Hospital pharmacies and small laboratories sort flat packs and cards by hand for hours a day. They need an enclosed four-axis delta pick robot that takes these parts one at a time and drops them into a container. Packs are 86 × 86 × 3 mm with round corners and are presented lying. Cards are 100 × 110 × 3 mm and are presented standing on edge. Staff load and empty the robot standing up, and must lift out the card carrier and the container without tools. The house technician has hand tools and a pallet truck. The room is dry, at 10 to 35 °C, and surfaces are wiped daily.

The maker builds small automation. It has machining, sheet metal, welding, plastics, printing and finishing at hand, and suppliers for castings, mouldings, profiles, grinding, heat treatment and electronics.

| Need | Target or limit |
|---|---|
| Volume | 60 a year |
| Outside size, without mains lead | 900 wide, 1,100 deep, 2,200 high at most |
| Mass | 320 kg at most |
| Pallet truck | forks 540 mm overall, 85 mm high |
| Work surface | 700 to 900 mm above the floor |
| Access opening | 450 × 450 mm at least |
| Work zone | Ø450 × 175 mm, and over the container |
| Payload | 2 kg at 1.3 g sideways |
| Rate | 20 picks a minute |
| Repeatability | ±0.1 mm |
| Tool turn | endless |
| Tool mount | ISO 9409-1-31.5-4-M5 |
| Knock on the tool | 60 N sideways, 170 mm below the mount |
| Door | 150 N down on its handle; 250 N inward at its upper edge |
| Hand on the work surface | 250 N |
| Guarding | coded interlock (ISO 14119, type 4), locked in automatic running; 25 mm finger room at the handle (ISO 13854) |
| Supply | 230 V, 10 A, single phase; air at 6 bar |

# The design

**Two ways of presenting a part, one tool**

A delta keeps its platform level, so the tool has to meet each part at the angle at which it is presented. Packs lie on an acetal ramp at 23.5° and slide to a lip, as long as friction stays under tan 23.5° = 0.43. Cards stand in the grooves of a rack. One head therefore carries two cups: a Ø70 flat cup tilted by 23.5°, and a Ø20 cup on its side. A tool changer would add mass and time to every change of part.

At 1.3 g sideways with a friction of 0.5, the tilted cup needs about 70 N to hold 2 kg. It is rated at 200 N, a factor of 2.8. Each cup draws through a 1 mm restrictor, so one vacuum line serves both while one of them is open.

**Arms long enough for the far edge**

The shoulders sit on a radius of 155 mm, the platform's joints on 51 mm. Arms are 220 mm and rods 550 mm. The zone lies 410 to 585 mm below the shoulders. From a shoulder to the far lower edge of the zone is √(329² + 585²) = 671 mm. Rods of 450 mm would reach 670 mm, just short. Lowering the drives would cure that, but over the bin the platform stands 301 mm to one side of an arm's plane. A 450 mm rod would then lean asin(301/450) = 42°, and a 550 mm rod leans 33°. The spring eyes meet the rods at 38°. Within the zone the shoulders turn from about −39° to 71°, inside their range of −45° to 85°.

**Torque at the shoulders**

Payload, platform, tool and half the rods come to about 3.3 kg. At 1.3 g that is 42 N sideways. At the edge of the zone one arm's rods carry about 1.6 times this, plus at most the 32 N of weight: about 100 N. On a 220 mm lever that is 22 N·m, and speeding up arm and rotor adds about 3 N·m.

A direct drive would need a 25 N·m motor at each shoulder. A frameless motor of 1.27 N·m behind a 40:1 planetary reducer gives 51 N·m, so the reducer's 40 N·m is the limit. Speed is 3,000/40 = 75 rpm, or 450°/s. The brake holds 0.5 × 40 = 20 N·m.

The reducer's own output bearing carries the arm. A Ø40 seat centres it and a diamond pin clocks it. A round pin would fix the 15.75 mm to the axis a second time. Seven M5 screws hold by friction: 7 × 6 kN × 0.15 × 15.75 mm = 99 N·m, against a 50 N·m peak.

**Joints that swing 33°**

Ordinary captive rod ends tilt by about 15°. Open acetal seats on hardened Ø12 balls swing freely, and springs hold them on. Each spring is stretched 8 mm at 8.8 N/mm, which gives 70 N. The seat wraps 85° from its axis. At the full lean, 70 × cos 33° = 59 N of the pull press on the seat, and an estimated 170 N along a rod then points the force atan(170/59) = 71° off that axis. The spring's acetal eyes swing on pins through the sockets, so its hooks don't rub.

The rods are carbon tube, 16 × 14 mm. Each 450 mm tube weighs 33 g, where steel of that section would weigh 166 g.

**Turning the tool without winding up the hose**

A telescopic shaft from the shoulders' height would have to stretch from 410 to about 627 mm in the zone, and lean 36° over the bin, with its sliding joint above the packs. A gear servo of about 100 g on the platform is simpler. It turns a hollow spindle in two 6902 bearings, and air enters through a ring between two O-rings, so rotation is endless. A 2 kg square of 86 mm has an inertia of 0.0025 kg·m². The rated 0.3 N·m makes a half turn in about 0.32 s.

A spigot centres the tool disc in the spindle's flange, and a diamond pin clocks it. A round pin would locate the disc a second time, and some discs would need fitting.

The tool's stem is an 8 × 4 mm tube of 42CrMo4. The 60 N knock acts 161 mm below its seat: 60 × 161 / 47 mm³ = 205 MPa, well under the 900 MPa yield of quenched and tempered tube.

**A door that stays out of the aisle**

A hinged door would swing nearly 600 mm toward the operator. A polycarbonate sash rises 526 mm behind the upper window instead. Two 18 N balancers carry it, and a magnet that pulls 45 N across a 0.5 mm gap holds it up if both fail. A solenoid bolt enters a coded actuator on the sash. In automatic running the drives have torque only while the tag is read and the bolt is out. For teaching with the sash open, an enabling switch must be held.

**Frame and making at 60 a year**

The corner posts are our own extrusion, 240 a year. Its section brings the panel rebates and the screw port with it. Rails are bought slot profile. Hood and stand panels are laser cut and folded, so they need no tools of their own, and their returns stiffen them. All edges of the sheet panels, openings included, are deburred and rounded before painting, since square ones can cut a hand that wipes or lifts off a panel. The model doesn't draw this rounding. Arms, brackets and platform are milled from 6061. Round pieces are turned, with bearing seats and pilots in one chucking where the shape allows. Ramp and rack are mostly routed from acetal and the bin is printed, since this volume doesn't justify moulds.

The drives hang on a 20 mm base plate from three pillars, under a roof with welded 80 × 40 × 3 mm beams. We buy reducers, motor kits, brakes, encoders, bearings, cups, pneumatics, lock and switchgear.

**Leads, assembly and service**

The shoulder motors' power and encoder leads climb in separate ducts at the rear, and cross under the roof in open hangers. Finished leads are laid in with their plugs on. The vacuum hose follows one rear rod, the tool servo's cable one left rod.

Floor, posts and rails come first, then switchgear, deck and sash. The drives are bolted under the base plate, which hangs from the roof, and the whole head is lowered onto the posts. Platform, rods and springs follow, then panels and lid. In service, rods lift off by hand once their springs are unhooked. A key-locked door in the stand opens to the switchgear. Gauge pins restore the zero of each axis.

**Check against the brief**

- Volume: not costed; machined, folded and printed pieces suit 60 a year.
- Carriers without tools: met, rack and bin lift off their pins.
- Room at 35 °C: to be tested; a fan cools the stand, but the drives under the hood have only the lid's vents. Their heat has to be worked out, and may call for a second fan.
- Daily wiping: to be tested; some cleaners craze polycarbonate, so the buyer must name the agent.
- Size: met. 806 wide, 998 deep over handle and air hose, 1,979 high.
- Mass: about 275 kg, estimated; met if weighing confirms it.
- Pallet truck: met from the side, with 616 mm between the feet and 100 mm under the floor.
- Work surface: met, 800 mm.
- Opening: met, 544 wide and 498 high above the lock.
- Work zone: met for the arms' reach, bin included; ramp, rack and bin fill part of its lower end.
- Payload: met by calculation on the flat cup, with 25 of 40 N·m; the side cup's 16 N is for cards only.
- Rate: to be tested; the planned moves alone add up to about 2.5 s of the 3 s allowed.
- Repeatability: to be tested. Backlash of 3 arcmin moves an elbow by 0.19 mm in all, so ±0.1 mm depends on weight keeping the gears on one flank. Toward the zone's edge the rods' load on the far arm reverses; the error there must be worked out, and may demand reducers with less backlash.
- Endless turn and tool mount: met.
- Knock on the tool: stem met, 205 of 900 MPa; the ball seats are to be tested.
- Door handle: screws met. All 150 N on one post is 9.5 N·m, which puts 1.35 kN, or 95 MPa, into its M5 screw, where even A2-50 stainless yields at 210 MPa. The pane round the posts is to be tested.
- Door's upper edge: the rail gives about 1 mm; the pane's edges in their guides are to be tested.
- Hand on the surface: met, about 0.3 mm and under 10 MPa, against the deck's yield of 240 MPa.
- Finger room: met, 27.5 mm over the screw heads.
- Interlock: provided as asked; its function is to be tested.
- Supply: air met, 6 bar. The 1,500 W are 6.5 A before the power factor, so the mains current is to be tested. A power factor under 0.65 would take it past 10 A, and the drives would need correction for it.

Weak spots remain. A crash of roughly 800 N along a rod throws it off its ball, and the rod must then be refitted by hand. That is too late to spare the drive: on a 220 mm lever it is up to 176 N·m, over the 99 N·m of the arm's screws and the reducer's 50 N·m peak. The rods must let go sooner, or the reducer and its screws must bear more. The cup would hold 0.5 kg at 6.5 g, but near the edge of the zone that may ask more than the shoulders' 50 N·m peak. The rear wall's upper edge is free between the posts and needs a push test; if it gives way, it must get a header bar like the side windows'.

design.py (build123d, millimetres) builds the pieces and their assembly, and ends with product, the parts list, where each made piece names the folder of its shop programs. Its other words: bodies: what moves as one, the first standing still; joins: how the copies of a body hold; joints: a tree, each at 0 in the pose drawn; stops: copies that meet at the end of a range; loops: pins that close a linkage; couples: gears, screws, belts and cables; springs: their two ends; cables: drawn only; order: each copy with the way it comes from, and how far; show: about six seconds of the product at work; yearly: how many are made in a year; spec: the ratings, loads, sizes and flows of such a product; drives: what moves each axis; tools: tool points with their payload. Part 1 of 5:

FILE: design.py
"""Enclosed four-axis delta pick robot: a guarded cell with a sash door, and a delta that hangs from its roof."""

from math import acos, atan2, cos, degrees, hypot, radians, sin, tan

from build123d import *


# ---------------------------------------------------------------- standard sizes
PITCH = {2.5: 0.45, 3: 0.5, 4: 0.7, 5: 0.8, 6: 1, 8: 1.25, 10: 1.5, 12: 1.75, 16: 2}
CORE = {2.5: 2.05, 3: 2.5, 4: 3.3, 5: 4.2, 6: 5, 8: 6.8, 10: 8.5, 12: 10.2, 16: 14}
CLEAR = {2.5: 2.9, 3: 3.4, 4: 4.5, 5: 5.5, 6: 6.6, 8: 9, 10: 11, 12: 13.5}
THREAD = {2.5: 6.5, 3: 8, 4: 10, 5: 10, 6: 12}  # depth of blind threads
SINK = 2.24  # head of a countersunk screw, ISO 10642, in diameters
POINT = 118  # drill point
BREAK = 0.5  # lead-in chamfer
PRESS, SLIP, BOND = 0.03, 0.04, 0.1  # interference, play and glue gap, on the shaft's diameter
TIGHT = 0.02  # the seat of a dowel, key or fixed bearing ring is so much under size

# ---------------------------------------------------------------- linkage
SHOULDER_Z, SHOULDER_R, ARM_L, ROD_L, PLATFORM_R, PAIR = 1690, 155, 220, 550, 51, 90
AZIMUTHS = (90, 210, 330)  # rear, left and right arm
ARM_UP, ARM_DOWN, ROD_SWING = -45, 85, 35
POSE = (133, -164, 1110)  # centre of the platform
RATIO = 40

# ---------------------------------------------------------------- cell
WIDTH, FRONT_Y = 800, -400
DEPTH = 880
REAR_Y, MID_Y = FRONT_Y + DEPTH, FRONT_Y + DEPTH / 2
FLOOR_Z, FLOOR_T, DECK_Z, DECK_T, DECK_GAP, ROOF_Z, ROOF_T = 110, 10, 800, 8, 2, 1890, 4  # a pallet truck's forks go under the floor
POST, POST_RIM, POST_CHAMFER, POST_WALL, REBATE, REBATE_WALL = 60, 28, 14, 4, 4, 7.5
POST_PORT, POST_SCREW, RAIL_IN, SCREW_IN = 22, 10, 40, 43  # from the outer faces: end screw, rails, panel screws
RAIL, SLOT, SLOT_LIP, SLOT_INSIDE, SLOT_DEPTH = 40, 8.2, 4.3, 20, 12.2  # slot profile 40 x 40, slot 8
RAIL_THREAD, POST_THREAD, HEAD_HOLE, KEY_HOLE, MID_RAIL_Y = 22, 26, 14, 6, -66
RAIL_Z, HEADER_Z = DECK_Z - DECK_T - RAIL / 2, 1610
UPRIGHT_X, UPRIGHT_Y = WIDTH / 2 - POST - RAIL / 2, FRONT_Y + RAIL_IN
REAR_RAIL_FACE = REAR_Y - RAIL_IN - RAIL / 2
DUCT, DUCT_WALL, DUCT_X, DUCT_Z = 40, 2, 310, (740, 1630)
DUCT_LID_T, DUCT_MOUTH, DUCT_BARB = 1.5, 34, 0.4
HOOD_Z, WINDOW_Z, OPENING = 1577, 1346, 582  # lower edges of hood and window; width between the cheeks
GAP = 1  # round each panel
SHEET_T, STEEL_T, CHEEK_T, GLAZING_T, FLANGE = 2, 1.5, 3, 4, 12
HOOD_ROWS, WINDOW_ROWS, CHEEK_ROWS = (1598, 1865), (1370, 1556), (825, 1326)  # heights of the panel screws
STAND_ROWS = (140, 440, 745)
WALL_ROWS, POST_ROWS = CHEEK_ROWS + WINDOW_ROWS[1:], STAND_ROWS + CHEEK_ROWS + WINDOW_ROWS + HOOD_ROWS
PANEL_Z = DECK_Z - DECK_T
HOOD_SPAN, WINDOW_SPAN, CHEEK_SPAN = (HOOD_Z, ROOF_Z - GAP), (WINDOW_Z, HOOD_Z - GAP), (PANEL_Z, WINDOW_Z - GAP)
WALL_SPAN, STAND_SPAN = (PANEL_Z, HOOD_Z - GAP), (FLOOR_Z + GAP, PANEL_Z - GAP)
# A header bar between the posts carries each side window's upper edge, on an angle bracket at each end
SIDE_HEADER_L, SIDE_HEADER_H, SIDE_HEADER_T, SIDE_HEADER_PITCH = DEPTH - 2 * POST - GAP, 30, 20, 190
ANGLE_LEG, ANGLE_T, ANGLE_W, ANGLE_REACH, ANGLE_ROWS = 40, 4, 16, 25, (18, 32)  # its screws: into the header, and into the post
SIDE_HEADER_Z, ANGLE_IN, ANGLE_SCREW = WALL_SPAN[1] - SIDE_HEADER_H, SIDE_HEADER_T - ANGLE_W / 2, DEPTH / 2 - POST - ANGLE_REACH
SIDE_HEADER_SCREWS = [((k - 1.5) * SIDE_HEADER_PITCH, WALL_ROWS[-1]) for k in range(4)]
STRIP_Z, STRIP_L, STRIP_LEAD_Z = 1590, 380, 1925  # light strips on the posts
BEAM_W, BEAM_H, BEAM_WALL, BEAM_R, SIDE_BEAM_X, SIDE_BEAM_L = 40, 80, 3, 5, 373, DEPTH - 20  # the roof's welded frame
BEAM_Z, BEAM_HOLE, SHACKLE_PITCH = ROOF_Z + ROOF_T, 20, 720
ROOF_WINDOW, ROOF_WINDOWS = 640, ((-325, -230), (-130, 5), (162, 280), (340, 410))  # across, and from y to y
LID_Z, LID_SKIRT = BEAM_Z + BEAM_H, BEAM_H - GAP
FEET = [(x, MID_Y + y) for x in (-300, 300) for y in (-340, 340)]
POST_SCREWS = [(i * (WIDTH / 2 - POST_PORT), MID_Y + k * (DEPTH / 2 - POST_PORT)) for i in (-1, 1) for k in (-1, 1)]
UPRIGHTS = [(-UPRIGHT_X, UPRIGHT_Y), (UPRIGHT_X, UPRIGHT_Y)]
DECK_SCREWS = [(x, y) for y in (UPRIGHT_Y, REAR_Y - RAIL_IN) for x in (-150, 150)] + [(i * (WIDTH / 2 - RAIL_IN), MID_Y + y) for i in (-1, 1) for y in (-250, 250)]
LID_SCREWS = [(i * SIDE_BEAM_X, MID_Y + y) for i in (-1, 1) for y in (-300, 0, 300)]
LAMP_W, LAMP_T, FRONT_LAMP_L, REAR_LAMP_L, LAMP_END, LAMP_Z = 30, 16, 2 * UPRIGHT_X + 30, 450, 15, 1615

# ---------------------------------------------------------------- sash
GUIDE_W, GUIDE_T, GUIDE_Y, GROOVE_W, GROOVE_DEPTH, GROOVE_Y = 30, 28, -365, 9, 14, -372.5
GUIDE_L, GUIDE_PITCH = ROOF_Z - DECK_Z - 2 * GAP, 400
PILE_T, PILE_W = 5, 7  # the pile is squeezed by 1 and brakes the pane
PANE_T, PANE_PLAY, BUMPER_T = 5, 0.3, 3
PANE_W = 2 * (UPRIGHT_X - RAIL / 2 - GUIDE_T + GROOVE_DEPTH - GAP)
PANE_BACK = GROOVE_Y - GROOVE_W / 2 + PANE_PLAY + PANE_T
BAR_L, BAR_H, BAR_T, BAR_R, BAR_Z, BAR_PITCH = 570, 24, 20, 9, 1340, 260
BAR_POST_L, BAR_POST_D, BAR_POST_THREAD = 53, 14, 15  # over 25 between bar and window for fingers, ISO 13854
PANE_SPAN = (BAR_Z - 11, ROOF_Z - BUMPER_T)
DOOR_TRAVEL = PANE_SPAN[0] - DECK_Z - BUMPER_T
DOOR_RAIL_L, DOOR_RAIL_H, DOOR_RAIL_T, TOP_RAIL, TOP_RAIL_PITCH = 540, 20, 12, 20, 160
# A pot magnet on the top rail holds the raised sash to the steel roof with 45 N: its whole weight, even if both balancers fail
CATCH_D, CATCH_H, CATCH_GAP = 20, 6, 0.5
TOP_RAIL_TOP, CATCH_IN = ROOF_Z - CATCH_GAP - CATCH_H, CATCH_D / 2 + GAP
TOP_RAIL_Z, TOP_RAIL_SCREWS = TOP_RAIL_TOP - TOP_RAIL / 2, [(k - 1.5) * TOP_RAIL_PITCH for k in range(4)]
# The meeting rail lies behind the bar. It carries the window's lower edge, and leaves a slot of 3.3 to the shut sash (ISO 13857)
MEETING_Z, MEETING_END_Z, MEETING_T = (BAR_Z - 11, BAR_Z + 15), (BAR_Z - 15, WINDOW_Z - GAP), RAIL_IN - RAIL / 2 - REBATE
MEETING_SCREWS = [(x, BAR_Z) for x in (-210, -70, 70, 210)]
MEETING_ENDS = [(x, sum(MEETING_END_Z) / 2) for x, _ in UPRIGHTS]
BUMPER_X, CORD_Y, CORD_HOLE, CORD_STUD, REEL_R = 230, PANE_BACK + TOP_RAIL / 2, 10, (8, 12), 28  # the stud's thread and sleeve
CORD_X, REEL_PITCH = 160, 76  # two balancers, each with its own cord
CORDS = [(i * CORD_X, CORD_Y) for i in (-1, 1)]
REEL_SCREWS = [(i * (CORD_X - REEL_R) + k * REEL_PITCH / 2, CORD_Y) for i in (-1, 1) for k in (-1, 1)]
LOCK_X, LOCK_SIZE, LOCK_PITCH, LOCK_GAP, BOLT_D, BOLT_STROKE, RELEASE_Y = -200, (50, 60, 30), 64, 2, 8, 11, 18
ACTUATOR_L, ACTUATOR_T, ACTUATOR_PITCH, ACTUATOR_SEAT, TAG_X, TAG_D = 70, 12, 54, 2.5, 14, 10  # the lock's half on the sash
ACTUATOR_SCREWS = [LOCK_X + i * ACTUATOR_PITCH / 2 for i in (-1, 1)]
LOCK_Y, BOLT_Z = PANE_BACK + DOOR_RAIL_T + ACTUATOR_T + LOCK_GAP + LOCK_SIZE[1] / 2, BAR_Z - DOOR_TRAVEL - DECK_Z
LOCK_LEAD, LOCK_RELEASE = (LOCK_X - LOCK_PITCH, LOCK_Y + 15), (LOCK_X, LOCK_Y + RELEASE_Y)
LOCK_SCREWS = [(LOCK_X + i * LOCK_PITCH / 2, LOCK_Y) for i in (-1, 1)]

# ---------------------------------------------------------------- head
# A shoulder's own frame: z along its axis toward the motor, x outward, y down.
BASE_DROP, BASE_T, BASE_HOLE = 62, 20, 40
BASE_Z = SHOULDER_Z + BASE_DROP
BASE_SECTOR = [(128, -50), (128, 19), (212, 19), (212, 75), (160, 165), (90, 165)]  # outward and along the shoulder axis
PILLAR_AT, PILLAR_D, PILLAR_BORE, PILLAR_PILOT, PILOT_DEPTH = (125, 120), 50, 20, 30, 3
PILLAR_L = ROOF_Z - BASE_Z - BASE_T
BRACKET_R, BRACKET_Z, FOOT_T, FOOT_END = 48, (19, 33), 16, 60
FOOT_SCREWS, FOOT_DOWELS = [(-30, 44), (30, 44)], [(-38, 27), (38, 27)]  # x, z
FOOT_DOWEL, DOWEL_DEPTH = 6, 12
BUFFER_D, BUFFER_SLEEVE, BUFFER_L, BUFFER_THREAD, BUFFER_EAR = 40, 18, 20, 17, 14
BUFFER_LEVER, OVERRUN = 58, 4  # the arm meets a buffer so far from its axis, and so many degrees beyond its range
MASTER_AT, MASTER_D = (42, 0), 5  # a gauge pin through arm and bracket sets the axis's zero, with the arm level
GEAR_D, GEAR_FLANGE_D, GEAR_FLANGE_T, GEAR_CIRCLE, GEAR_FACE, GEAR_END = 64, 86, 4, 79, 13, 102  # flange reducer, size 64
OUTPUT_D, ISO_CIRCLE, ISO_RECESS, ISO_PIN = 40, 31.5, 20, 5  # flange to ISO 9409-1-31.5
MOTOR_D, MOTOR_PILOT, MOTOR_CIRCLE, MOTOR_CORNER, MOTOR_FLANGE_T, MOTOR_L = 62, 50, 70, 80, 12, 86  # 60-frame servo face
STATOR_D, STATOR_BORE, STATOR_Z, MAGNET_D, MAGNET_BORE = 50, 28, (24, 69), 27, 16
FRONT_BEARING, REAR_BEARING = (15, 32, 9), (10, 26, 8)  # 6002 and 6000
FRONT_BEARING_Z, REAR_BEARING_Z, WAVE_T, CIRCLIP_T, CIRCLIP_GROOVE = 4, 80, 0.7, 1.2, (33.7, 1.3)  # circlip DIN 472 32 x 1.2
SLEEVE_BORE, SLEEVE_L, MOTOR_EARTH_THREAD = 46, 9, 8  # insulating sleeves round the end turns, which stay 3 from all metal
SHIELD_Z, SHIELD_FLANGE, SHIELD_END, TIE_CIRCLE, LEAD_R = 79, 94, 98, 56, 20.5
BRAKE_PILOT, ENCODER_PILOT, UNIT_PILOT_L = 20, 16, 2
BRAKE_D, BRAKE_L, BRAKE_CIRCLE, ENCODER_D, ENCODER_L, ENCODER_PITCH = 36, 24, 30, 35, 14, 29
BRAKE_THREAD, STATOR_LEAD, SHIELD_GROOVE, SHIELD_GROOVE_D = 6, 4, (81.5, 83.5), 47.6
ENCODER_BACK = SHIELD_END + BRAKE_L + ENCODER_L
CAP_D, CAP_BORE, CAP_T, CAP_END, CAP_SEAT, CAP_SEAT_L, CAP_FLANGE_T, CAP_FLATS = 50, 47, 5, 163, 49.4, 2, 8, 50.2
END_COVER_Z, END_COVER_BORE, END_COVER_PLAY, END_GROOVE, END_GROOVE_D = (CAP_END - 6, CAP_END + CAP_T), 40, 0.15, (CAP_END - 4, CAP_END - 2), 44.6
CONNECTOR_PITCH, CONNECTOR_IN, OUTLET_Z, OUTLET_L = 22, 8, 25, 28  # M12 sockets in the end cover, and their angled plugs
COUPLER_AT, COUPLER_SIZE, INNER_PLUG, INNER_PLUG_TOP = (0, -8), (18, 8, 7), (12, 5), 13  # the inner leads' plugs stand on the encoder's back
SHAFT_D, SHAFT_OUT, KEY, KEY_L, KEY_Z, KEYSEAT = 14, 30, 5, 18, -17, 3  # key to DIN 6885 A
BRAKE_SHAFT, BRAKE_FLAT, BRAKE_SHAFT_END, ENCODER_SHAFT, SHAFT_END = 8, 3.5, 116, 6, 133
SHAFT_STEPS = [(SHAFT_D - 0.02, -5), (FRONT_BEARING[0] + 0.01, FRONT_BEARING_Z + FRONT_BEARING[2]), (19, STATOR_Z[0]), (MAGNET_BORE - SLIP, STATOR_Z[1]), (13, REAR_BEARING_Z),
               (REAR_BEARING[0] + 0.01, REAR_BEARING_Z + REAR_BEARING[2] + 1), (BRAKE_SHAFT - 0.02, BRAKE_SHAFT_END), (ENCODER_SHAFT - SLIP, SHAFT_END)]  # each diameter, and where it ends
BOARD_SIZE, BOARD_T, BOARD_AT, BOARD_HOLES, SPACER_L = (120, 70), 1.6, (0, -75), (110, 60), 10
BOARD_SCREWS = [(BOARD_AT[0] + i * BOARD_HOLES[0] / 2, BOARD_AT[1] + k * BOARD_HOLES[1] / 2) for i in (-1, 1) for k in (-1, 1)]
BOARD_FEED, BOARD_ROW, PLUG_PITCH = (35, -22), 22, 15
BOARD_PLUGS = {name: ((k - 3) * PLUG_PITCH, BOARD_ROW) for k, name in enumerate(("front lamp", "rear lamp", "strip 1", "strip 4", "strip 2", "strip 3", "valve"))}
VALVE_AT, EJECTOR_AT, AIR_PITCH = (85, 50), (0, 80), 30
AIR_SCREWS = [(x + i * AIR_PITCH / 2, y) for x, y in (VALVE_AT, EJECTOR_AT) for i in (-1, 1)]
GROMMET_HOSE, GROMMET_CABLE, BASE_EARTH, PLUG_H = (0, 8), (0, -8), (-70, 60), 8
BOND_AT = (165, GEAR_END + MOTOR_FLANGE_T / 2)  # where a motor's earth wire meets the base plate
HANGERS, HANGER_SIZE, HANGER_LUG = [(-230, 310, 42), (230, 310, -42), (30, -208, 0)], (10, 64, 7), 15  # x, y and turn of each cable hanger; its window and slit; its screw
HANGER_SCREWS = [(x + HANGER_LUG * cos(radians(turn)), y + HANGER_LUG * sin(radians(turn))) for x, y, turn in HANGERS]

# ---------------------------------------------------------------- arms and rods
ARM_W, HUB_R, TIP_W, TIP_R, TIP_X = 32, 25, 42, 16, 206
HUB_WEB, HUB_POCKET, ARM_BACK, ARM_WALL, ARM_RIB, POCKET_R = 10, 42, 3, 3, 3, 5.5
ARM_RIBS, ARM_HOLES, ARM_HOLE_D = (62, 112, 162, 200), (85, 150, 176), 6
ARM_PIN_D, ARM_PIN_SHANK, ARM_PIN_MOUTH = 3, 8, 3.4  # the diamond pin's shank, and the lead-in of its hole
ARM_PIN_HEAD, ARM_PIN_LAND, ARM_PIN_FLANK = 7.5, 1.5, 30  # its head: length, width of the lands, angle of the flanks
CROSS_D, CROSS_COLLAR, BALL_D, BALL_OUT, NECK_D, STUD_COLLAR, STUD_FLATS, STUD_THREAD = 14, 17, 12, 14, 6, 12, 10, 10
COLLAR_T, STUD_RELIEF, RELIEF_R = 3.5, (4.5, 2), 0.5  # relief: diameter, width
CROSS_L = PAIR - 2 * BALL_OUT
TUBE_D, TUBE_BORE, SOCKET_L, SPIGOT_L, SOCKET_BORE = 16, 14, 50, 22, 10
HEAD_D, SOCKET_NECK, SHANK_Z, RIM, FLAT_END, SOCKET_FLOOR = 25, 12, 23, 0.5, 18, 50
LINER_D, LINER_T, LINER_HOLE = 16, 7, 4
LINER_PRESS, BALL_PLAY = 0.05, 0.1  # the press closes half of the play
EYE_Z, EYE_PIN, EYE_PIVOT, EYE_SWING = 40, 3, 3.1, 38  # the pin through the rod's axis, its hole in the spring eye, and the angle at which the eye meets the rod
EYE_RELIEF = (3.5, 4)  # diameter and depth at both ends of the pin's seat, so that only its middle is pressed
EYE_W, EYE_GAP, EYE_T, EYE_BACK, EYE_ARCH = 24, 16.5, 6, 4.5, (12.5, 18.5)  # arch: from the pin to its inside and outside
EYE_OUT, EYE_TIP, EYE_TONGUE, EYE_ROOT, EYE_HOLE, EYE_MOUTH = 19, 23.5, 6.5, 2, 2.5, 5  # the tongue that takes the spring's hook
# Each spring seats its two balls with 70 N. The seat wraps 85 degrees, and at the rated loads the force on a ball stays within 78 of the seat's axis
SPRING_OD, SPRING_WIRE, SPRING_FREE, SPRING_COILS, SPRING_L = 13, 2, 44, 12, PAIR - 2 * EYE_OUT
CLIP_Z, CLIP_W, CLIP_WALL, CLIP_BORE, CLIP_MOUTH, CLIP_EYE, CLIP_SLIT, HOSE_D = (150, 400), 15, 1.6, 15.5, 14, 12.5, 4.8, 6  # the jaws as they are when free
TIE_EYE = 6  # from the arm to the middle of its cable

# ---------------------------------------------------------------- platform and tool
HUB_D, HUB_Z, LUG_T, LUG_END, LUG_FORK, FORK_ROOT, LUG_BLEND, LUG_ROUND = 56, (-16, 16), 20, 62, 26, 31, 30, 8
HUB_GROOVE_W, HUB_GROOVE_DEPTH = 3, 1.5  # down the hub's front
SPINDLE_BEARINGS, BEARING_D, LIP_D = (-14, 7), 28, 24  # two 6902
COVER_TOP, COVER_BORE, COVER_CIRCLE = 23, 23, 40
COVER_GAP = 0.4  # the cover stands clear of the hub, and clamps the bearings' outer rings
TOOL_MASTER_AT, TOOL_MASTER_D, TOOL_MASTER_DEPTH = (-23, 0), 3, 5  # a gauge pin through the flange into the hub sets the fourth axis's zero
RING_W, RING_FOOT_D, RING_FOOT_T, RING_TOP, RING_CHAMBER, CHAMBER_Z = 26, 48, 3, 55, 16.2, 42
AIR_Z, SEAL_Z, JOURNAL_D, JOURNAL_GAP, SET_Z = 33, (28, 38), 10, 0.2, 48
AIR_GROOVES, GROOVE_D, PORT_DEPTH, AIR_WAY = [(SEAL_Z[1], 2), (AIR_Z, 4), (SEAL_Z[0], 2)], 12.5, 4.5, 3  # O-ring, air, O-ring: middle, width
SPINDLE_BORES, RECESS_DEPTH, SERVO_DEPTH = [(7, 8), (6.5, AIR_Z + 2)], 5, 10  # diameter, and where it ends
NUT_D, NUT_RELIEF_D, NUT_RELIEF, NUT_END = 12, 10.5, (13.5, 15.5), 21  # M12 x 1
SERVO_W, SERVO_L, SERVO_HOLES, SERVO_PILOT, SERVO_SHAFT, SERVO_FLAT = 25, 35, 20, 16, 4, 1.5  # the servo centres itself on the spindle before it is tightened
FLANGE_D, FLANGE_Z, SPINDLE_TOP, SWITCH_L = 54, (-26, -17), 52, 27
REGISTER_Z = FLANGE_Z[0] + 6  # the flange's register ends under its collar
DISC_D, DISC_T, DISC_BOSS, LANCE_D, LANCE_WALL = 72, 5, 4, 8, 2
LANCE_Z, LANCE_PIN, LANCE_PIN_IN, LANCE_MOUTH = (-196, -8), 2, 4, (6, 7)  # each end is seated, pinned across, and drilled out round the pin
LANCE_PINS = (LANCE_Z[0] + LANCE_PIN_IN, LANCE_Z[1] - LANCE_PIN_IN)
NECK_SLEEVE, SLEEVE_TOP, SLEEVE_PLAY, SEAL_POCKET = 12, -7, 0.2, (15.6, 1.1)  # the disc's sleeve reaches up into the spindle
RAMP_SLOPE = 23.5
# The tool head has a flat cup that lies square on the ramp's packs, and a side cup for the cards that stand in the rack
HEAD_W, HEAD_Y, HEAD_TOP, CUP_PORT_Z, SIDE_PORT_Z, CUP_THREAD, SIDE_THREAD = 16, (-8, 26), -180, -212, -201, 7, 7
CUP_D, CUP_L, SIDE_CUP_D, SIDE_CUP_L = 70, 24, 20, 18  # 200 N: over 2.5 times what 2 kg ask at 1.3 g, or 0.5 kg at 6.5 g, with a friction of 0.5
# Each cup draws through a restrictor that never shuts. The line stands at -0.65 bar with a part on either cup, and at -0.45 with none; the switch is set to -0.55
RESTRICTOR = 1
CUP_PORT = Pos(0, CUP_L * sin(radians(RAMP_SLOPE)), CUP_PORT_Z) * Rot(180 - RAMP_SLOPE, 0, 0)  # z points out of each port
SIDE_PORT = Pos(0, HEAD_Y[1], SIDE_PORT_Z) * Rot(-90, 0, 0)
TOOL_Z = CUP_PORT_Z - CUP_L * cos(radians(RAMP_SLOPE))

# ---------------------------------------------------------------- carriers
PACK_W, CARD_W, PACK_T = 86, 100, 3  # square packs with round corners lie on the ramp, and cards 110 high stand in the rack
LANE_W, CARD_GROOVE = PACK_W + 1, CARD_W + 2  # the ramp's lane and the round ends of the shelf's grooves leave them 0.5 to either side
RAMP_X, RAMP_FRONT, RAMP_W, RAMP_L = -196, (-58, 919), 158, 235
RAMP_T, RAMP_FACE, RAMP_LIP, RAMP_RIM, RAMP_CORNER = 20, 6, 6, 6, 3  # the packs slide down a lane, sunk into the face between two rims, to the lip
RAMP_STEPS = ((75, 9), (160, 12), (200, 15))  # the rims' steps: far end and height
RAMP_SLOT, RAMP_SLOTS, RAMP_SCREWS = 6, ((-39, 65), (0, 160), (39, 65)), (45, 130)
STAND_W, STAND_T, STAND_PITCH, STAND_LEGS, STAND_FOOT = 68, 3, 78, (-50, 100), 26
STAND_SCREWS = [(RAMP_X + i * STAND_PITCH / 2, y) for i in (-1, 1) for y in (STAND_LEGS[0] - 17, STAND_LEGS[1] + 17)]
RACK_Y, RACK_W, RACK_L, RACK_H, RACK_PLATE_T, RACK_END_W, RACK_END_T = 15, 152, 230, 175, 8, 128, 10
RACK_SLOTS, RACK_PITCH, RACK_SLOT, RACK_SCREW_X, GRIP_W, GRIP_H, GRIP_PITCH = 8, 14, 5, 58, 12, 32, 160
GRIP_X, RACK_SLOT_L, CARRIER_PIN = (RACK_W - GRIP_W) / 2, 100, 4
CONE_D, CONE_TIP, CONE_H, CONE_SEAT, CONE_PRESS, CONE_X = 7, 2, 9, 5, 0.08, 69  # the cones on the rack's corners, on which empty racks stack
SHELF_Z, SHELF_GROOVE, SHELF_PLAY = RACK_H - 2 * RACK_PLATE_T - GRIP_H, 4, 1.5  # the cards stand in its grooves
BIN_AT, BIN_SIZE, BIN_WALL, BIN_PINS, BIN_LEAD_IN = (160, -268), (122, 130, 138), 2.4, 80, 9
CARRIER_PINS = [(i * GRIP_X, RACK_Y + i * GRIP_PITCH / 2) for i in (-1, 1)] + [(BIN_AT[0] + i * BIN_PINS / 2, BIN_AT[1]) for i in (-1, 1)]

# ---------------------------------------------------------------- switchgear in the stand
CHASSIS_W, CHASSIS_T, CHASSIS_TOP, CHASSIS_FOOT, CHASSIS_PITCH = 560, 4, 788, 35, 440
MID_RAIL_FACE = MID_RAIL_Y - RAIL / 2
CHASSIS_Y = MID_RAIL_FACE - CHASSIS_T
CHASSIS_LINE = [(CHASSIS_T - CHASSIS_FOOT, CHASSIS_T / 2), (CHASSIS_T / 2, CHASSIS_T / 2), (CHASSIS_T / 2, CHASSIS_TOP - FLOOR_Z)]  # middle of the sheet: y, z
CHASSIS_FEET = [(i * CHASSIS_PITCH / 2, MID_RAIL_FACE - 22) for i in (-1, 1)]
UPPER_ROW, DIN_ROW, DIN_L, LUG_PITCH = 565, 300, 520, 172
DRIVE_X, RESISTOR_X, EARTH_AT = (-220, -160, -100), 240, (-260, 170)
UNIT_SCREWS = [(x, UPPER_ROW + k * LUG_PITCH / 2) for x in (*DRIVE_X, RESISTOR_X) for k in (-1, 1)]
DIN_SCREWS = [(x, DIN_ROW) for x in (-240, 0, 240)]
DIN_UNITS = {"Terminal block": (-215, 50, 60, 63), "Breaker": (-165, 36, 85, 72), "Contactor": (-115, 45, 78, 88), "Power supply": (-5, 60, 125, 115),
             "Safety controller": (57, 45, 100, 112), "Controller": (135, 100, 100, 75), "Tool drive": (205, 25, 100, 70)}  # x, width, height, depth
CONTACTOR_PITCH, DRIVE_EARTH = 50, (11, 138, 88)  # a drive's earth terminal: to the right, forward and down
CONTROL_Z, CONTROL_HOLE = 710, 22.5
CONTROL_X = {"Main switch": -300, "Pendant socket": -215, "Network socket": -165, "Mode switch": -95, "Release button": -40,
             "Door button": 40, "Start button": 100, "Pause button": 160, "Reset button": 220, "Stop button": 295}
HATCH_W, HATCH_Z, HATCH_LAP, HATCH_GAP = 600, (175, 665), 12, 2  # the opening before the switchgear; its door laps both sides
HATCH_SPAN = (HATCH_Z[0] + HATCH_GAP, HATCH_Z[1] - HATCH_GAP)
HINGE_X, HINGE_ROWS, HINGE_L, HINGE_T, HINGE_PITCH, HINGE_REACH = -HATCH_W / 2 - HATCH_LAP - 1, (260, 580), 48, 8, 30, (-16, 23)
HINGE_SCREWS = [[(HINGE_X + x, z + k * HINGE_PITCH / 2) for z in HINGE_ROWS for k in (-1, 1)] for x in HINGE_REACH]  # in the panel, in the door
LATCH_AT, CAM_L, CAM_SQUARE = (HATCH_W / 2 - 28, sum(HATCH_Z) / 2), 43, 7
FRONT_EARTH, HATCH_EARTH, REAR_EARTH, SIDE_EARTH = (-255, 740), (-250, 420), (310, 340), (0, 340)
FLOOR_EARTH, DECK_EARTH, STUD_HOLE = (-150, -260), (-250, 250), 5
INLET_X, INLET_Z, FAN_Z, FAN, FAN_HOLES, VENT_W = 310, 200, 580, 120, 105, 6
REGULATOR_AT = (-200, 340)  # outside, on the rear panel
REGULATOR_SCREWS = [(REGULATOR_AT[0], REGULATOR_AT[1] + k * LUG_PITCH / 2) for k in (-1, 1)]


# ================================================================ features
def chamfered(points):
    """Corners (a, b); a third number cuts that corner off by so much."""
    out = []
    for before, (a, b, *cut), after in zip(points[-1:] + points[:-1], points, points[1:] + points[:1]):
        for p in (before, after) if cut else ():
            run = hypot(p[0] - a, p[1] - b)
            out.append((a + (p[0] - a) * cut[0] / run, b + (p[1] - b) * cut[0] / run))
        if not cut:
            out.append((a, b))
    return out


def mirrored(side):
    """A whole outline from its right half."""
    return [*side, *[(-x, y) for x, y in reversed(side)]]


def half_section(*points):
    """The sketch of a round piece, from corners (radius, z)."""
    with BuildSketch(Plane.XZ) as section:
        Polygon(*chamfered(list(points)), align=None)
    return section.sketch


def bent_section(points, thickness):
    """A strip along a middle line (y, z), bent at an inner radius of one thickness."""
    with BuildSketch(Plane.YZ) as section:
        with BuildLine():
            FilletPolyline(*points, radius=1.5 * thickness)
        trace(line_width=thickness)
    return section.sketch


class Bore(BasePartObject):
    """A hole down from each location: flat or with the drill's point, and its mouth sunk at 90 degrees to a diameter."""

    def __init__(self, d, depth, point=False, mouth=0, below=()):
        top = [(mouth / 2, 0), (d / 2, (d - mouth) / 2)] if mouth else [(d / 2, 0)]
        wall = [*top, (d / 2, -depth), *below]
        tip = wall[-1][1] - point * wall[-1][0] / tan(radians(POINT / 2))
        outline = Wire.make_polygon([(r, 0, z) for r, z in [(0, 0), *wall, (0, tip)]])
        super().__init__(Solid.revolve(Face(outline), 360, Axis.Z), mode=Mode.SUBTRACT)


class Tapped(Bore):
    """A blind thread, drilled three pitches deeper."""

    def __init__(self, size, depth):
        super().__init__(size, depth, point=True, below=[(CORE[size] / 2, -depth), (CORE[size] / 2, -depth - 3 * PITCH[size])])


class Sunk(Bore):
    """The hole for a countersunk screw."""

    def __init__(self, size, depth):
        super().__init__(CLEAR[size], depth, mouth=SINK * size)


def facing(origin, outward):
    return Location(Plane(origin, z_dir=outward))


def at_height(points, z):
    return [(x, y, z) for x, y in points]


def circle_of(diameter, count, start=0):
    return [(diameter / 2 * cos(radians(start + k * 360 / count)), diameter / 2 * sin(radians(start + k * 360 / count))) for k in range(count)]


def round_head(points):
    """Points (outward, along the shoulder axis) for each of the three arms, as (x, y)."""
    return [(u * cos(radians(a)) - v * sin(radians(a)), u * sin(radians(a)) + v * cos(radians(a))) for a in AZIMUTHS for u, v in points]


ON_BASE = (Align.CENTER, Align.CENTER, Align.MIN)
HANGING = (Align.CENTER, Align.CENTER, Align.MAX)
PILLARS = round_head([PILLAR_AT])
BRACKET_SCREWS = round_head([(SHOULDER_R + x, z) for x, z in FOOT_SCREWS])
BRACKET_DOWELS = round_head([(SHOULDER_R + x, z) for x, z in FOOT_DOWELS])
GEAR_SCREWS, ARM_SCREWS, ISO_PIN_AT = circle_of(GEAR_CIRCLE, 8, 22.5), circle_of(ISO_CIRCLE, 8)[1:], (ISO_CIRCLE / 2, 0)
MOTOR_SCREWS, TIE_SCREWS, BRAKE_SCREWS = circle_of(MOTOR_CIRCLE, 4, 45), circle_of(TIE_CIRCLE, 4), circle_of(BRAKE_CIRCLE, 3, 90)
ENCODER_SCREWS, CONNECTORS = circle_of(ENCODER_PITCH, 2), circle_of(CONNECTOR_PITCH, 2, -90)  # power above, encoder below
END_SCREWS, BONDS = circle_of(TIE_CIRCLE, 4, 45), round_head([BOND_AT])
TOOL_SCREWS, COVER_SCREWS = circle_of(ISO_CIRCLE, 4, 45), circle_of(COVER_CIRCLE, 3, AZIMUTHS[0])
SERVO_SCREWS = [(i * SERVO_HOLES / 2, k * SERVO_HOLES / 2) for i in (-1, 1) for k in (-1, 1)]
RACK_SCREWS = [(i * RACK_SCREW_X, k * (RACK_L - RACK_END_T - 2) / 2) for i in (-1, 1) for k in (-1, 1)]
RACK_CONES = [(i * CONE_X, y) for i in (-1, 1) for _, y in RACK_SCREWS[:2]]
GRIP_SCREWS = [(i * GRIP_X, k * GRIP_PITCH / 2) for i in (-1, 1) for k in (-1, 1)]
FAN_SCREWS = [(i * FAN_HOLES / 2, FAN_Z + k * FAN_HOLES / 2) for i in (-1, 1) for k in (-1, 1)]


# ================================================================ frame
def post_section():
    """The outer corner is the origin. Both outer faces have a rebate for the panels; a port takes the end screws."""
    near, far, web = POST_WALL, POST - POST_WALL, REBATE + REBATE_WALL
    with BuildSketch() as section:
        Polygon((POST_CHAMFER, 0), (POST_RIM, 0), (POST_RIM, REBATE), (POST, REBATE), (POST, POST), (REBATE, POST), (REBATE, POST_RIM), (0, POST_RIM), (0, POST_CHAMFER), align=None)
        fillet(section.vertices().filter_by(lambda v: min(v.X, v.Y) < 0.1), 3)
        with BuildSketch(mode=Mode.SUBTRACT) as rooms:
            Polygon((16, near), (24, near), (24, 7), (7, 24), (near, 24), (near, 16), align=None)
            Polygon((31, web), (far, web), (far, far), (web, far), (web, 31), (26, 31), (31, 26), align=None)
            fillet(rooms.vertices(), 1)
        with Locations((POST_PORT, POST_PORT)):
            Circle(CORE[POST_SCREW] / 2, mode=Mode.SUBTRACT)
    return section.sketch


def make_corner_post():
    length = ROOF_Z - FLOOR_Z
    with BuildPart() as post:
        extrude(post_section(), length)
        for across, inward in ((Vector(1, 0, 0), Vector(0, 1, 0)), (Vector(0, 1, 0), Vector(1, 0, 0))):
            with Locations(*[facing(across * SCREW_IN + inward * REBATE + (0, 0, z - FLOOR_Z), -inward) for z in POST_ROWS]):
                Bore(5, REBATE_WALL)
            for z in (RAIL_Z, HEADER_Z):  # the rail's screw goes in through the rebate and bears on the inner wall
                with Locations(facing(across * RAIL_IN + inward * REBATE + (0, 0, z - FLOOR_Z), -inward)):
                    Bore(HEAD_HOLE, REBATE_WALL)
                with Locations(facing(across * RAIL_IN + inward * POST + (0, 0, z - FLOOR_Z), inward)):
                    Bore(CLEAR[8], POST_WALL)
            with Locations(*[facing(across * (REBATE + ANGLE_IN) + inward * POST + (0, 0, SIDE_HEADER_Z - drop - FLOOR_Z), inward) for drop in ANGLE_ROWS]):
                Bore(5, POST_WALL)
        with Locations(facing((POST_PORT, POST_PORT, 0), (0, 0, -1)), Pos(POST_PORT, POST_PORT, length)):
            Bore(POST_SCREW, POST_THREAD)
    return post.part


def rail_section():
    lip, floor = RAIL / 2 - SLOT_LIP, RAIL / 2 - SLOT_DEPTH
    side = [(RAIL / 2, SLOT / 2), (lip, SLOT / 2), (lip, SLOT_INSIDE / 2), (13, SLOT_INSIDE / 2), (floor, floor - 3)]
    with BuildSketch() as section:
        RectangleRounded(RAIL, RAIL, 4)
        with PolarLocations(0, 4):
            Polygon(*side, *[(x, -y) for x, y in reversed(side)], align=None, mode=Mode.SUBTRACT)
        with GridLocations(30, 30, 2, 2):
            RectangleRounded(5, 5, 1.5, mode=Mode.SUBTRACT)
        Circle(CORE[8] / 2, mode=Mode.SUBTRACT)
    return section.sketch


def slot_profile(length):
    with BuildPart() as rail:
        extrude(rail_section(), length / 2, both=True)
        with Locations(Pos(0, 0, length / 2), facing((0, 0, -length / 2), (0, 0, -1))):
            Bore(8, RAIL_THREAD)
    return rail.part


def make_cross_rail():
    return slot_profile(WIDTH - 2 * POST)


def make_side_rail():
    with BuildPart() as rail:
        add(slot_profile(DEPTH - 2 * POST))
        with Locations(facing((RAIL / 2, 0, MID_Y - MID_RAIL_Y), (1, 0, 0))):  # for the key of the middle rail's screw, whose head lies in the slot
            Bore(KEY_HOLE, RAIL)
    return rail.part


def make_upright():
    return slot_profile(ROOF_Z - DECK_Z)


def make_side_header():
    """Along x, with y up from its lower edge; the window lies on z = 0."""
    with BuildPart() as header:
        Box(SIDE_HEADER_L, SIDE_HEADER_H, SIDE_HEADER_T, align=(Align.CENTER, Align.MIN, Align.MAX))
        with Locations(*[(x, z - SIDE_HEADER_Z) for x, z in SIDE_HEADER_SCREWS]):
            Tapped(5, THREAD[5])
        with Locations(*[facing((i * ANGLE_SCREW, 0, -ANGLE_IN), (0, -1, 0)) for i in (-1, 1)]):
            Tapped(5, THREAD[5])
    return header.part


def make_header_bracket():
    """Its corner is the z axis: the leg along x lies on the post, and the leg along y under the header."""
    with BuildPart() as bracket:
        with BuildSketch():
            Rectangle(ANGLE_LEG, ANGLE_T, align=Align.MIN)
            Rectangle(ANGLE_T, ANGLE_LEG, align=Align.MIN)
        extrude(amount=ANGLE_W / 2, both=True)
        with Locations(*[facing((drop, 0, 0), (0, -1, 0)) for drop in ANGLE_ROWS], facing((0, ANGLE_REACH, 0), (-1, 0, 0))):
            Bore(CLEAR[5], ANGLE_T)
    return bracket.part


def duct_section():
    """A channel that opens toward -y, so that leads are laid in with their plugs on."""
    outside, inside, front = DUCT / 2, DUCT / 2 - DUCT_WALL, DUCT_LID_T - DUCT / 2
    with BuildSketch() as section:
        Polygon(*mirrored([(inside, inside), (inside, front + DUCT_LID_T), (DUCT_MOUTH / 2, front + DUCT_LID_T), (DUCT_MOUTH / 2, front), (outside, front), (outside, outside)]), align=None)
    return section.sketch


def make_cable_duct():
    with BuildPart() as duct:
        extrude(duct_section(), DUCT_Z[1] - DUCT_Z[0], dir=(0, 0, 1))
        with Locations(*[facing((0, DUCT / 2, z - DUCT_Z[0]), (0, 1, 0)) for z in (RAIL_Z, HEADER_Z)]):
            Bore(CLEAR[5], DUCT_WALL)
    return duct.part


def duct_lid_section():
    """Its two barbs snap behind the channel's lips."""
    back, leg = DUCT_LID_T - DUCT / 2, DUCT_MOUTH / 2 - 0.1
    barb, catch = DUCT_MOUTH / 2 + DUCT_BARB, back + DUCT_LID_T + 0.1
    with BuildSketch() as section:
        Polygon(*mirrored([(DUCT / 2, -DUCT / 2), (DUCT / 2, back), (leg, back), (leg, catch), (barb, catch), (barb, catch + 0.6), (leg - 0.3, catch + 3), (leg - 1.3, catch + 3), (leg - 1.3, back)]), align=None)
    return section.sketch


def make_duct_lid():
    with BuildPart() as lid:
        extrude(duct_lid_section(), DUCT_Z[1] - DECK_Z - GAP, dir=(0, 0, 1))
    return lid.part


def cell_outline():
    with BuildSketch() as outline:
        with Locations((0, MID_Y)):
            Rectangle(WIDTH, DEPTH)
        chamfer(outline.vertices(), POST_CHAMFER)
    return outline.sketch


def make_floor_plate():
    with BuildPart() as plate:
        extrude(cell_outline(), FLOOR_T)
        for d, points in ((CLEAR[POST_SCREW], POST_SCREWS), (16, FEET), (6, CHASSIS_FEET), (5, [FLOOR_EARTH])):
            with Locations(*at_height(points, FLOOR_T)):
                Bore(d, FLOOR_T)
    return plate.part


def make_deck():
    with BuildPart() as deck:
        with BuildSketch() as outline:
            with Locations((0, MID_Y)):
                Rectangle(WIDTH - 2 * REBATE - GAP, DEPTH - 2 * REBATE - GAP)
                with GridLocations(WIDTH, DEPTH, 2, 2):
                    RectangleRounded(2 * (POST + DECK_GAP), 2 * (POST + DECK_GAP), DECK_GAP, mode=Mode.SUBTRACT)
            with Locations(*[(i * DUCT_X, REAR_RAIL_FACE - DUCT / 2) for i in (-1, 1)]):
                RectangleRounded(DUCT + 2 * GAP, DUCT + 2 * GAP, 1, mode=Mode.SUBTRACT)
            with Locations(LOCK_LEAD, LOCK_RELEASE):  # the door lock's cable and its manual release
                Circle(CLEAR[8] / 2, mode=Mode.SUBTRACT)
        extrude(amount=DECK_T)
        with Locations(*at_height(DECK_SCREWS, DECK_T)):
            Sunk(5, DECK_T)
        with Locations(*[facing((x, y, 0), (0, 0, -1)) for x, y in UPRIGHTS]):
            Sunk(8, DECK_T)
        for d, points in ((5, STAND_SCREWS + LOCK_SCREWS + [DECK_EARTH]), (CARRIER_PIN - TIGHT, CARRIER_PINS)):
            with Locations(*at_height(points, DECK_T)):
                Bore(d, DECK_T)
    return deck.part


def make_roof_plate():
    with BuildPart() as plate:
        with BuildSketch():
            add(cell_outline())
            for front, rear in ROOF_WINDOWS:
                with Locations((0, (front + rear) / 2)):
                    RectangleRounded(ROOF_WINDOW, rear - front, 15, mode=Mode.SUBTRACT)
        extrude(amount=ROOF_T)
        for d, points in ((CLEAR[POST_SCREW], POST_SCREWS), (CLEAR[8], UPRIGHTS), (CLEAR[12], PILLARS), (CORD_HOLE, CORDS), (5, REEL_SCREWS + HANGER_SCREWS)):
            with Locations(*at_height(points, ROOF_T)):
                Bore(d, ROOF_T)
    return plate.part


def roof_beam(length, bolts, size):
    """Box tube along x, on z = 0. Each bolt goes in through the top, and its head bears on the lower wall."""
    with BuildPart() as beam:
        with BuildSketch(Plane.YZ):
            with Locations((0, BEAM_H / 2)):
                RectangleRounded(BEAM_W, BEAM_H, BEAM_R)
                RectangleRounded(BEAM_W - 2 * BEAM_WALL, BEAM_H - 2 * BEAM_WALL, BEAM_R - BEAM_WALL, mode=Mode.SUBTRACT)
        extrude(amount=length / 2, both=True)
        with Locations(*at_height(bolts, BEAM_H)):
            Bore(BEAM_HOLE, BEAM_WALL + 2, below=[(CLEAR[size] / 2, -BEAM_WALL - 2), (CLEAR[size] / 2, -BEAM_H)])
    return beam.part


CROSS_BEAM_L = 2 * SIDE_BEAM_X - BEAM_W
SIDE_BEAM_BOLTS = [(y - MID_Y, SIDE_BEAM_X - x) for x, y in POST_SCREWS[2:]]
SIDE_BEAM_SCREWS = [(y - MID_Y, 0) for _, y in LID_SCREWS[:3]]
SHACKLES = [(i * SHACKLE_PITCH / 2, BEAM_W / 2, BEAM_H - 25) for i in (-1, 1)]


def make_side_beam():
    with BuildPart() as beam:
        add(roof_beam(SIDE_BEAM_L, SIDE_BEAM_BOLTS, POST_SCREW))
        with Locations(*at_height(SIDE_BEAM_SCREWS, BEAM_H)):
            Bore(5, BEAM_WALL)
        with Locations(*[facing(p, (0, 1, 0)) for p in SHACKLES]):  # shackles lift the roof, or the whole cell
            Bore(BEAM_HOLE, BEAM_W)
    return beam.part


def make_rear_beam():
    return roof_beam(CROSS_BEAM_L, [(PILLARS[0][0], 0)], 12)


def make_front_beam():
    return roof_beam(CROSS_BEAM_L, [(PILLARS[1][0], 0)], 12)


def make_middle_beam():
    return roof_beam(CROSS_BEAM_L, [(PILLARS[2][0], 0)], 12)


def make_lid():
    """A cover with four skirts, about the middle of the cell. The light strips close its open corners."""
    bend = 2 * SHEET_T
    with BuildPart() as lid:
        with BuildSketch() as top:
            Rectangle(WIDTH - 2 * bend, DEPTH - 2 * bend)
            chamfer(top.vertices(), POST_CHAMFER - bend)
            with GridLocations(570, 20, 2, 12):
                SlotOverall(70, VENT_W, mode=Mode.SUBTRACT)
            with Locations(*[(x, y - MID_Y) for x, y in LID_SCREWS]):
                Circle(CLEAR[5] / 2, mode=Mode.SUBTRACT)
        extrude(amount=SHEET_T)
        for turn, reach, side in ((0, DEPTH, WIDTH), (90, WIDTH, DEPTH), (180, DEPTH, WIDTH), (270, WIDTH, DEPTH)):
            line = [(reach / 2 - 2 * bend, SHEET_T / 2), (reach / 2 - SHEET_T / 2, SHEET_T / 2), (reach / 2 - SHEET_T / 2, -LID_SKIRT)]
            extrude(Rot(0, 0, turn) * bent_section(line, SHEET_T), side / 2 - POST_CHAMFER, both=True)
    return lid.part

# ================================================================ panels: x across, y up from the lower edge, z outward
def panel_width(side):
    return side - 2 * (POST_RIM + GAP)


def panel_screws(side, rows, bottom=0):
    return [(i * (side / 2 - SCREW_IN), z - bottom) for i in (-1, 1) for z in rows]


def flange_width(side):
    return side - 2 * (POST + 2 * GAP)


def panel(side, span, rows, thickness, folded=False, hole=CLEAR[5], cutouts=None):
    """A panel between two posts; folded, it has a return flange at top and bottom, with a relief at each end."""
    height, bend = span[1] - span[0], 2 * thickness
    with BuildPart() as sheet:
        with BuildSketch():
            Rectangle(panel_width(side), height, align=(Align.CENTER, Align.MIN))
            if rows:
                with Locations(*panel_screws(side, rows, span[0])):
                    Circle(hole / 2, mode=Mode.SUBTRACT)
            if cutouts:
                with Locations((0, -span[0])):
                    add(cutouts, mode=Mode.SUBTRACT)
            if folded:
                with Locations((0, 0), (0, height)):
                    Rectangle(flange_width(side), 2 * bend, mode=Mode.SUBTRACT)
                    with GridLocations(flange_width(side) + 2 * GAP, 0, 2, 1):
                        SlotCenterToCenter(2 * (bend + GAP), 2 * GAP, rotation=90, mode=Mode.SUBTRACT)
        extrude(amount=thickness)
        for edge, way in ((0, 1), (height, -1)) if folded else ():
            line = [(edge + way * 2 * bend, thickness / 2), (edge + way * thickness / 2, thickness / 2), (edge + way * thickness / 2, -FLANGE)]
            extrude(bent_section(line, thickness), flange_width(side) / 2, both=True)
    return sheet.part


def make_hood_front():
    return panel(WIDTH, HOOD_SPAN, HOOD_ROWS, SHEET_T, folded=True)


def make_hood_side():
    return panel(DEPTH, HOOD_SPAN, HOOD_ROWS, SHEET_T, folded=True)


def post_notches():
    """Room for the bar's three posts when the sash is up; y is the height over the floor."""
    with BuildSketch() as notches:
        with Locations((0, BAR_Z - BAR_H / 2)):
            with GridLocations(BAR_PITCH, 0, 3, 1):
                SlotCenterToCenter(BAR_H, BAR_POST_D + 2 * GAP, rotation=90)
    return notches.sketch


def make_front_window():
    """Between the cheeks it reaches down behind the bar, where it is screwed to the meeting rail."""
    with BuildPart() as window:
        with BuildSketch() as outline:
            with Locations((0, WINDOW_Z)):
                Rectangle(panel_width(WIDTH), WINDOW_SPAN[1] - WINDOW_Z, align=(Align.CENTER, Align.MIN))
                Rectangle(OPENING - 4 * GAP, WINDOW_Z - MEETING_Z[0], align=(Align.CENTER, Align.MAX))
            fillet(outline.vertices().filter_by(lambda v: abs(v.Y - WINDOW_Z) < 0.1 and abs(v.X) < OPENING / 2), 3.5)
            add(post_notches(), mode=Mode.SUBTRACT)
            with Locations(*panel_screws(WIDTH, WINDOW_ROWS)):
                Circle(CLEAR[6] / 2, mode=Mode.SUBTRACT)
            with Locations(*MEETING_SCREWS):
                Circle(CLEAR[5] / 2, mode=Mode.SUBTRACT)
        extrude(amount=GLAZING_T)
    return window.part


def make_meeting_rail():
    """Its ends go behind the cheeks, onto the uprights."""
    inner, end = OPENING / 2 - 2 * GAP, UPRIGHT_X + RAIL / 2 - 6
    (low, high), (end_low, end_high) = MEETING_Z, MEETING_END_Z
    with BuildPart() as rail:
        with BuildSketch() as outline:
            Polygon(*mirrored([(inner, low), (inner + low - end_low, end_low), (end, end_low), (end, end_high), (inner, end_high), (inner, high)]), align=None)
            fillet(outline.vertices().filter_by(lambda v: abs(abs(v.X) - inner) < 0.1 and v.Y < high - 1), 5.5)
            add(post_notches(), mode=Mode.SUBTRACT)
        extrude(amount=-MEETING_T)
        with Locations(*MEETING_SCREWS):
            Bore(4, MEETING_T)
        with Locations(*MEETING_ENDS):
            Sunk(5, MEETING_T)
    return rail.part


def make_side_window():
    with BuildSketch() as holes:
        with Locations(*SIDE_HEADER_SCREWS):
            Circle(CLEAR[6] / 2)
    return panel(DEPTH, WALL_SPAN, WALL_ROWS, GLAZING_T, hole=CLEAR[6], cutouts=holes.sketch)


def make_rear_wall():
    return panel(WIDTH, WALL_SPAN, WALL_ROWS, CHEEK_T)


def make_cheek():
    """Its screws lie on x = 0, and its plate about z = 0, so that it serves on both sides."""
    with BuildPart() as cheek:
        with BuildSketch():
            with Locations((OPENING / 2 - WIDTH / 2 + SCREW_IN, 0)):
                Rectangle((panel_width(WIDTH) - OPENING) / 2, CHEEK_SPAN[1] - CHEEK_SPAN[0], align=Align.MIN)
            with Locations(*[(0, z - CHEEK_SPAN[0]) for z in CHEEK_ROWS]):
                Circle(CLEAR[5] / 2, mode=Mode.SUBTRACT)
        extrude(amount=CHEEK_T / 2, both=True)
    return cheek.part


def make_stand_front():
    with BuildSketch() as holes:
        with Locations(*[(x, CONTROL_Z) for x in CONTROL_X.values()]):
            Circle(CONTROL_HOLE / 2)  # IEC 60947-5-1
        with Locations(FRONT_EARTH):
            Circle(STUD_HOLE / 2)
        with Locations((0, sum(HATCH_Z) / 2)):
            RectangleRounded(HATCH_W, HATCH_Z[1] - HATCH_Z[0], 5)
        with Locations(*HINGE_SCREWS[0]):
            Circle(CLEAR[5] / 2)
    return panel(WIDTH, STAND_SPAN, STAND_ROWS, STEEL_T, folded=True, cutouts=holes.sketch)


HATCH_SIDE = HATCH_W + 2 * (HATCH_LAP + POST_RIM + GAP)  # the side of a cell whose panel is as wide as the door


def make_stand_door():
    with BuildSketch() as holes:
        for d, points in ((CLEAR[5], HINGE_SCREWS[1]), (CONTROL_HOLE, [LATCH_AT]), (STUD_HOLE, [HATCH_EARTH])):
            with Locations(*points):
                Circle(d / 2)
    return panel(HATCH_SIDE, HATCH_SPAN, (), STEEL_T, folded=True, cutouts=holes.sketch)


def make_stand_side():
    with BuildSketch() as vents:
        with Locations((0, INLET_Z)):
            with GridLocations(120, 18, 3, 6):
                SlotOverall(100, VENT_W)
        with Locations(SIDE_EARTH):
            Circle(STUD_HOLE / 2)
    return panel(DEPTH, STAND_SPAN, STAND_ROWS, STEEL_T, folded=True, cutouts=vents.sketch)


def make_stand_rear():
    with BuildSketch() as holes:
        for y in range(-45, 46, 10):
            with Locations((0, FAN_Z + y)):
                SlotOverall(round(2 * (55 ** 2 - y ** 2) ** 0.5), VENT_W)
        with Locations(*FAN_SCREWS, *REGULATOR_SCREWS):
            Circle(CLEAR[4] / 2)
        with Locations((-INLET_X, INLET_Z), (INLET_X, INLET_Z)):
            Circle(16.5 / 2)
        with Locations(REAR_EARTH):
            Circle(STUD_HOLE / 2)
    return panel(WIDTH, STAND_SPAN, STAND_ROWS, STEEL_T, folded=True, cutouts=holes.sketch)


def make_chassis():
    """The switchgear's mounting plate: its face is y = 0, its foot points to the front."""
    with BuildPart() as plate:
        extrude(bent_section(CHASSIS_LINE, CHASSIS_T), CHASSIS_W / 2, both=True)
        for d, points in ((4, UNIT_SCREWS + DIN_SCREWS), (STUD_HOLE, [EARTH_AT]), (CLEAR[6], [(x, RAIL_Z) for x, _ in CHASSIS_FEET])):
            with Locations(*[facing((x, 0, z - FLOOR_Z), (0, -1, 0)) for x, z in points]):
                Bore(d, CHASSIS_T)
        with Locations(*[(x, y - CHASSIS_Y, CHASSIS_T) for x, y in CHASSIS_FEET]):
            Bore(CLEAR[6], CHASSIS_T)
    return plate.part


# ================================================================ sash
def make_door_guide():
    """Along x; its back lies on z = 0 against the upright."""
    with BuildPart() as guide:
        Box(GUIDE_L, GUIDE_W, GUIDE_T, align=ON_BASE)
        with Locations((0, GROOVE_Y - GUIDE_Y, GUIDE_T)):
            Box(GUIDE_L, GROOVE_W, GROOVE_DEPTH, align=HANGING, mode=Mode.SUBTRACT)
        with Locations((0, UPRIGHT_Y - GUIDE_Y, GUIDE_T)):
            with GridLocations(GUIDE_PITCH, 0, 3, 1):
                Sunk(5, GUIDE_T)
    return guide.part


def make_door_pane():
    with BuildPart() as pane:
        with BuildSketch():
            Rectangle(PANE_W, PANE_SPAN[1] - PANE_SPAN[0], align=(Align.CENTER, Align.MIN))
            with Locations(*[(x, BAR_Z - PANE_SPAN[0]) for x in (-BAR_PITCH, 0, BAR_PITCH)]):
                Circle(CLEAR[5] / 2, mode=Mode.SUBTRACT)
            with Locations(*[(x, TOP_RAIL_Z - PANE_SPAN[0]) for x in TOP_RAIL_SCREWS]):
                Circle(CLEAR[5] / 2, mode=Mode.SUBTRACT)
        extrude(amount=PANE_T)
    return pane.part


def make_door_bar():
    with BuildPart() as bar:
        with BuildSketch(Plane.YZ):
            RectangleRounded(BAR_H, BAR_T, BAR_R)
        extrude(amount=BAR_L / 2, both=True)
        with Locations((0, 0, BAR_T / 2)):
            with GridLocations(BAR_PITCH, 0, 3, 1):
                Sunk(5, BAR_T)
    return bar.part


def tube(outside, bore, length, edge=0.3):
    with BuildPart() as piece:
        revolve(half_section((bore / 2, 0), (outside / 2, 0, edge), (outside / 2, length, edge), (bore / 2, length)), Axis.Z)
    return piece.part


def make_bar_post():
    with BuildPart() as post:
        revolve(half_section((0, 0), (BAR_POST_D / 2, 0, 0.3), (BAR_POST_D / 2, BAR_POST_L, 0.3), (0, BAR_POST_L)), Axis.Z)
        with Locations(facing((0, 0, 0), (0, 0, -1)), Pos(0, 0, BAR_POST_L)):
            Tapped(5, BAR_POST_THREAD)
    return post.part


def make_door_rail():
    with BuildPart() as rail:
        Box(DOOR_RAIL_L, DOOR_RAIL_H, DOOR_RAIL_T, align=HANGING)
        with Locations(*[facing((k * BAR_PITCH, 0, -DOOR_RAIL_T), (0, 0, -1)) for k in (-1, 0, 1)]):
            Sunk(5, DOOR_RAIL_T)
        with Locations(*[(x, 0) for x in ACTUATOR_SCREWS]):
            Bore(4, DOOR_RAIL_T)
    return rail.part


def make_top_rail():
    """It stiffens the pane's upper edge, hangs on the balancers' cords, and carries the catch."""
    with BuildPart() as rail:
        Box(DOOR_RAIL_L, TOP_RAIL, TOP_RAIL, align=HANGING)
        with Locations(*[(x, 0) for x in TOP_RAIL_SCREWS]):
            Tapped(4, THREAD[6])
        with Locations(*[facing((x, TOP_RAIL / 2, -TOP_RAIL / 2), (0, 1, 0)) for x, _ in CORDS]):
            Tapped(5, THREAD[5])
        with Locations(facing((0, TOP_RAIL / 2, -CATCH_IN), (0, 1, 0))):
            Tapped(4, THREAD[6])
    return rail.part


# ================================================================ head and shoulder drives
def make_base_plate():
    with BuildPart() as plate:
        with BuildSketch() as outline:
            Polygon(*round_head(BASE_SECTOR), align=None)
            fillet(outline.vertices(), 9)
            Circle(BASE_HOLE / 2, mode=Mode.SUBTRACT)
        extrude(amount=BASE_T)
        with Locations(*at_height(PILLARS, BASE_T)):
            Bore(PILLAR_PILOT, PILOT_DEPTH, mouth=PILLAR_PILOT + 2 * BREAK)
        for d, points in ((12, PILLARS), (CLEAR[8], BRACKET_SCREWS), (FOOT_DOWEL + TIGHT, BRACKET_DOWELS)):
            with Locations(*at_height(points, BASE_T)):
                Bore(d, BASE_T)
        for size, points in ((3, BOARD_SCREWS), (4, AIR_SCREWS), (5, [BASE_EARTH, *BONDS])):
            with Locations(*at_height(points, BASE_T)):
                Tapped(size, THREAD[size])
        with Locations(*[Pos(0, 0, -BASE_Z) * shoulder(a) * facing((*BUFFERS[0], BRACKET_Z[0]), (0, 0, -1)) for a in AZIMUTHS]):  # the upper buffers
            Tapped(10, BUFFER_THREAD)
    return plate.part


def make_pillar():
    bore, pilot, outside = PILLAR_BORE / 2, (PILLAR_PILOT - SLIP) / 2, PILLAR_D / 2
    with BuildPart() as pillar:
        revolve(half_section((bore, BREAK - PILOT_DEPTH), (pilot, BREAK - PILOT_DEPTH, BREAK), (pilot, 0), (outside, 0, BREAK), (outside, PILLAR_L, BREAK), (bore, PILLAR_L)), Axis.Z)
    return pillar.part
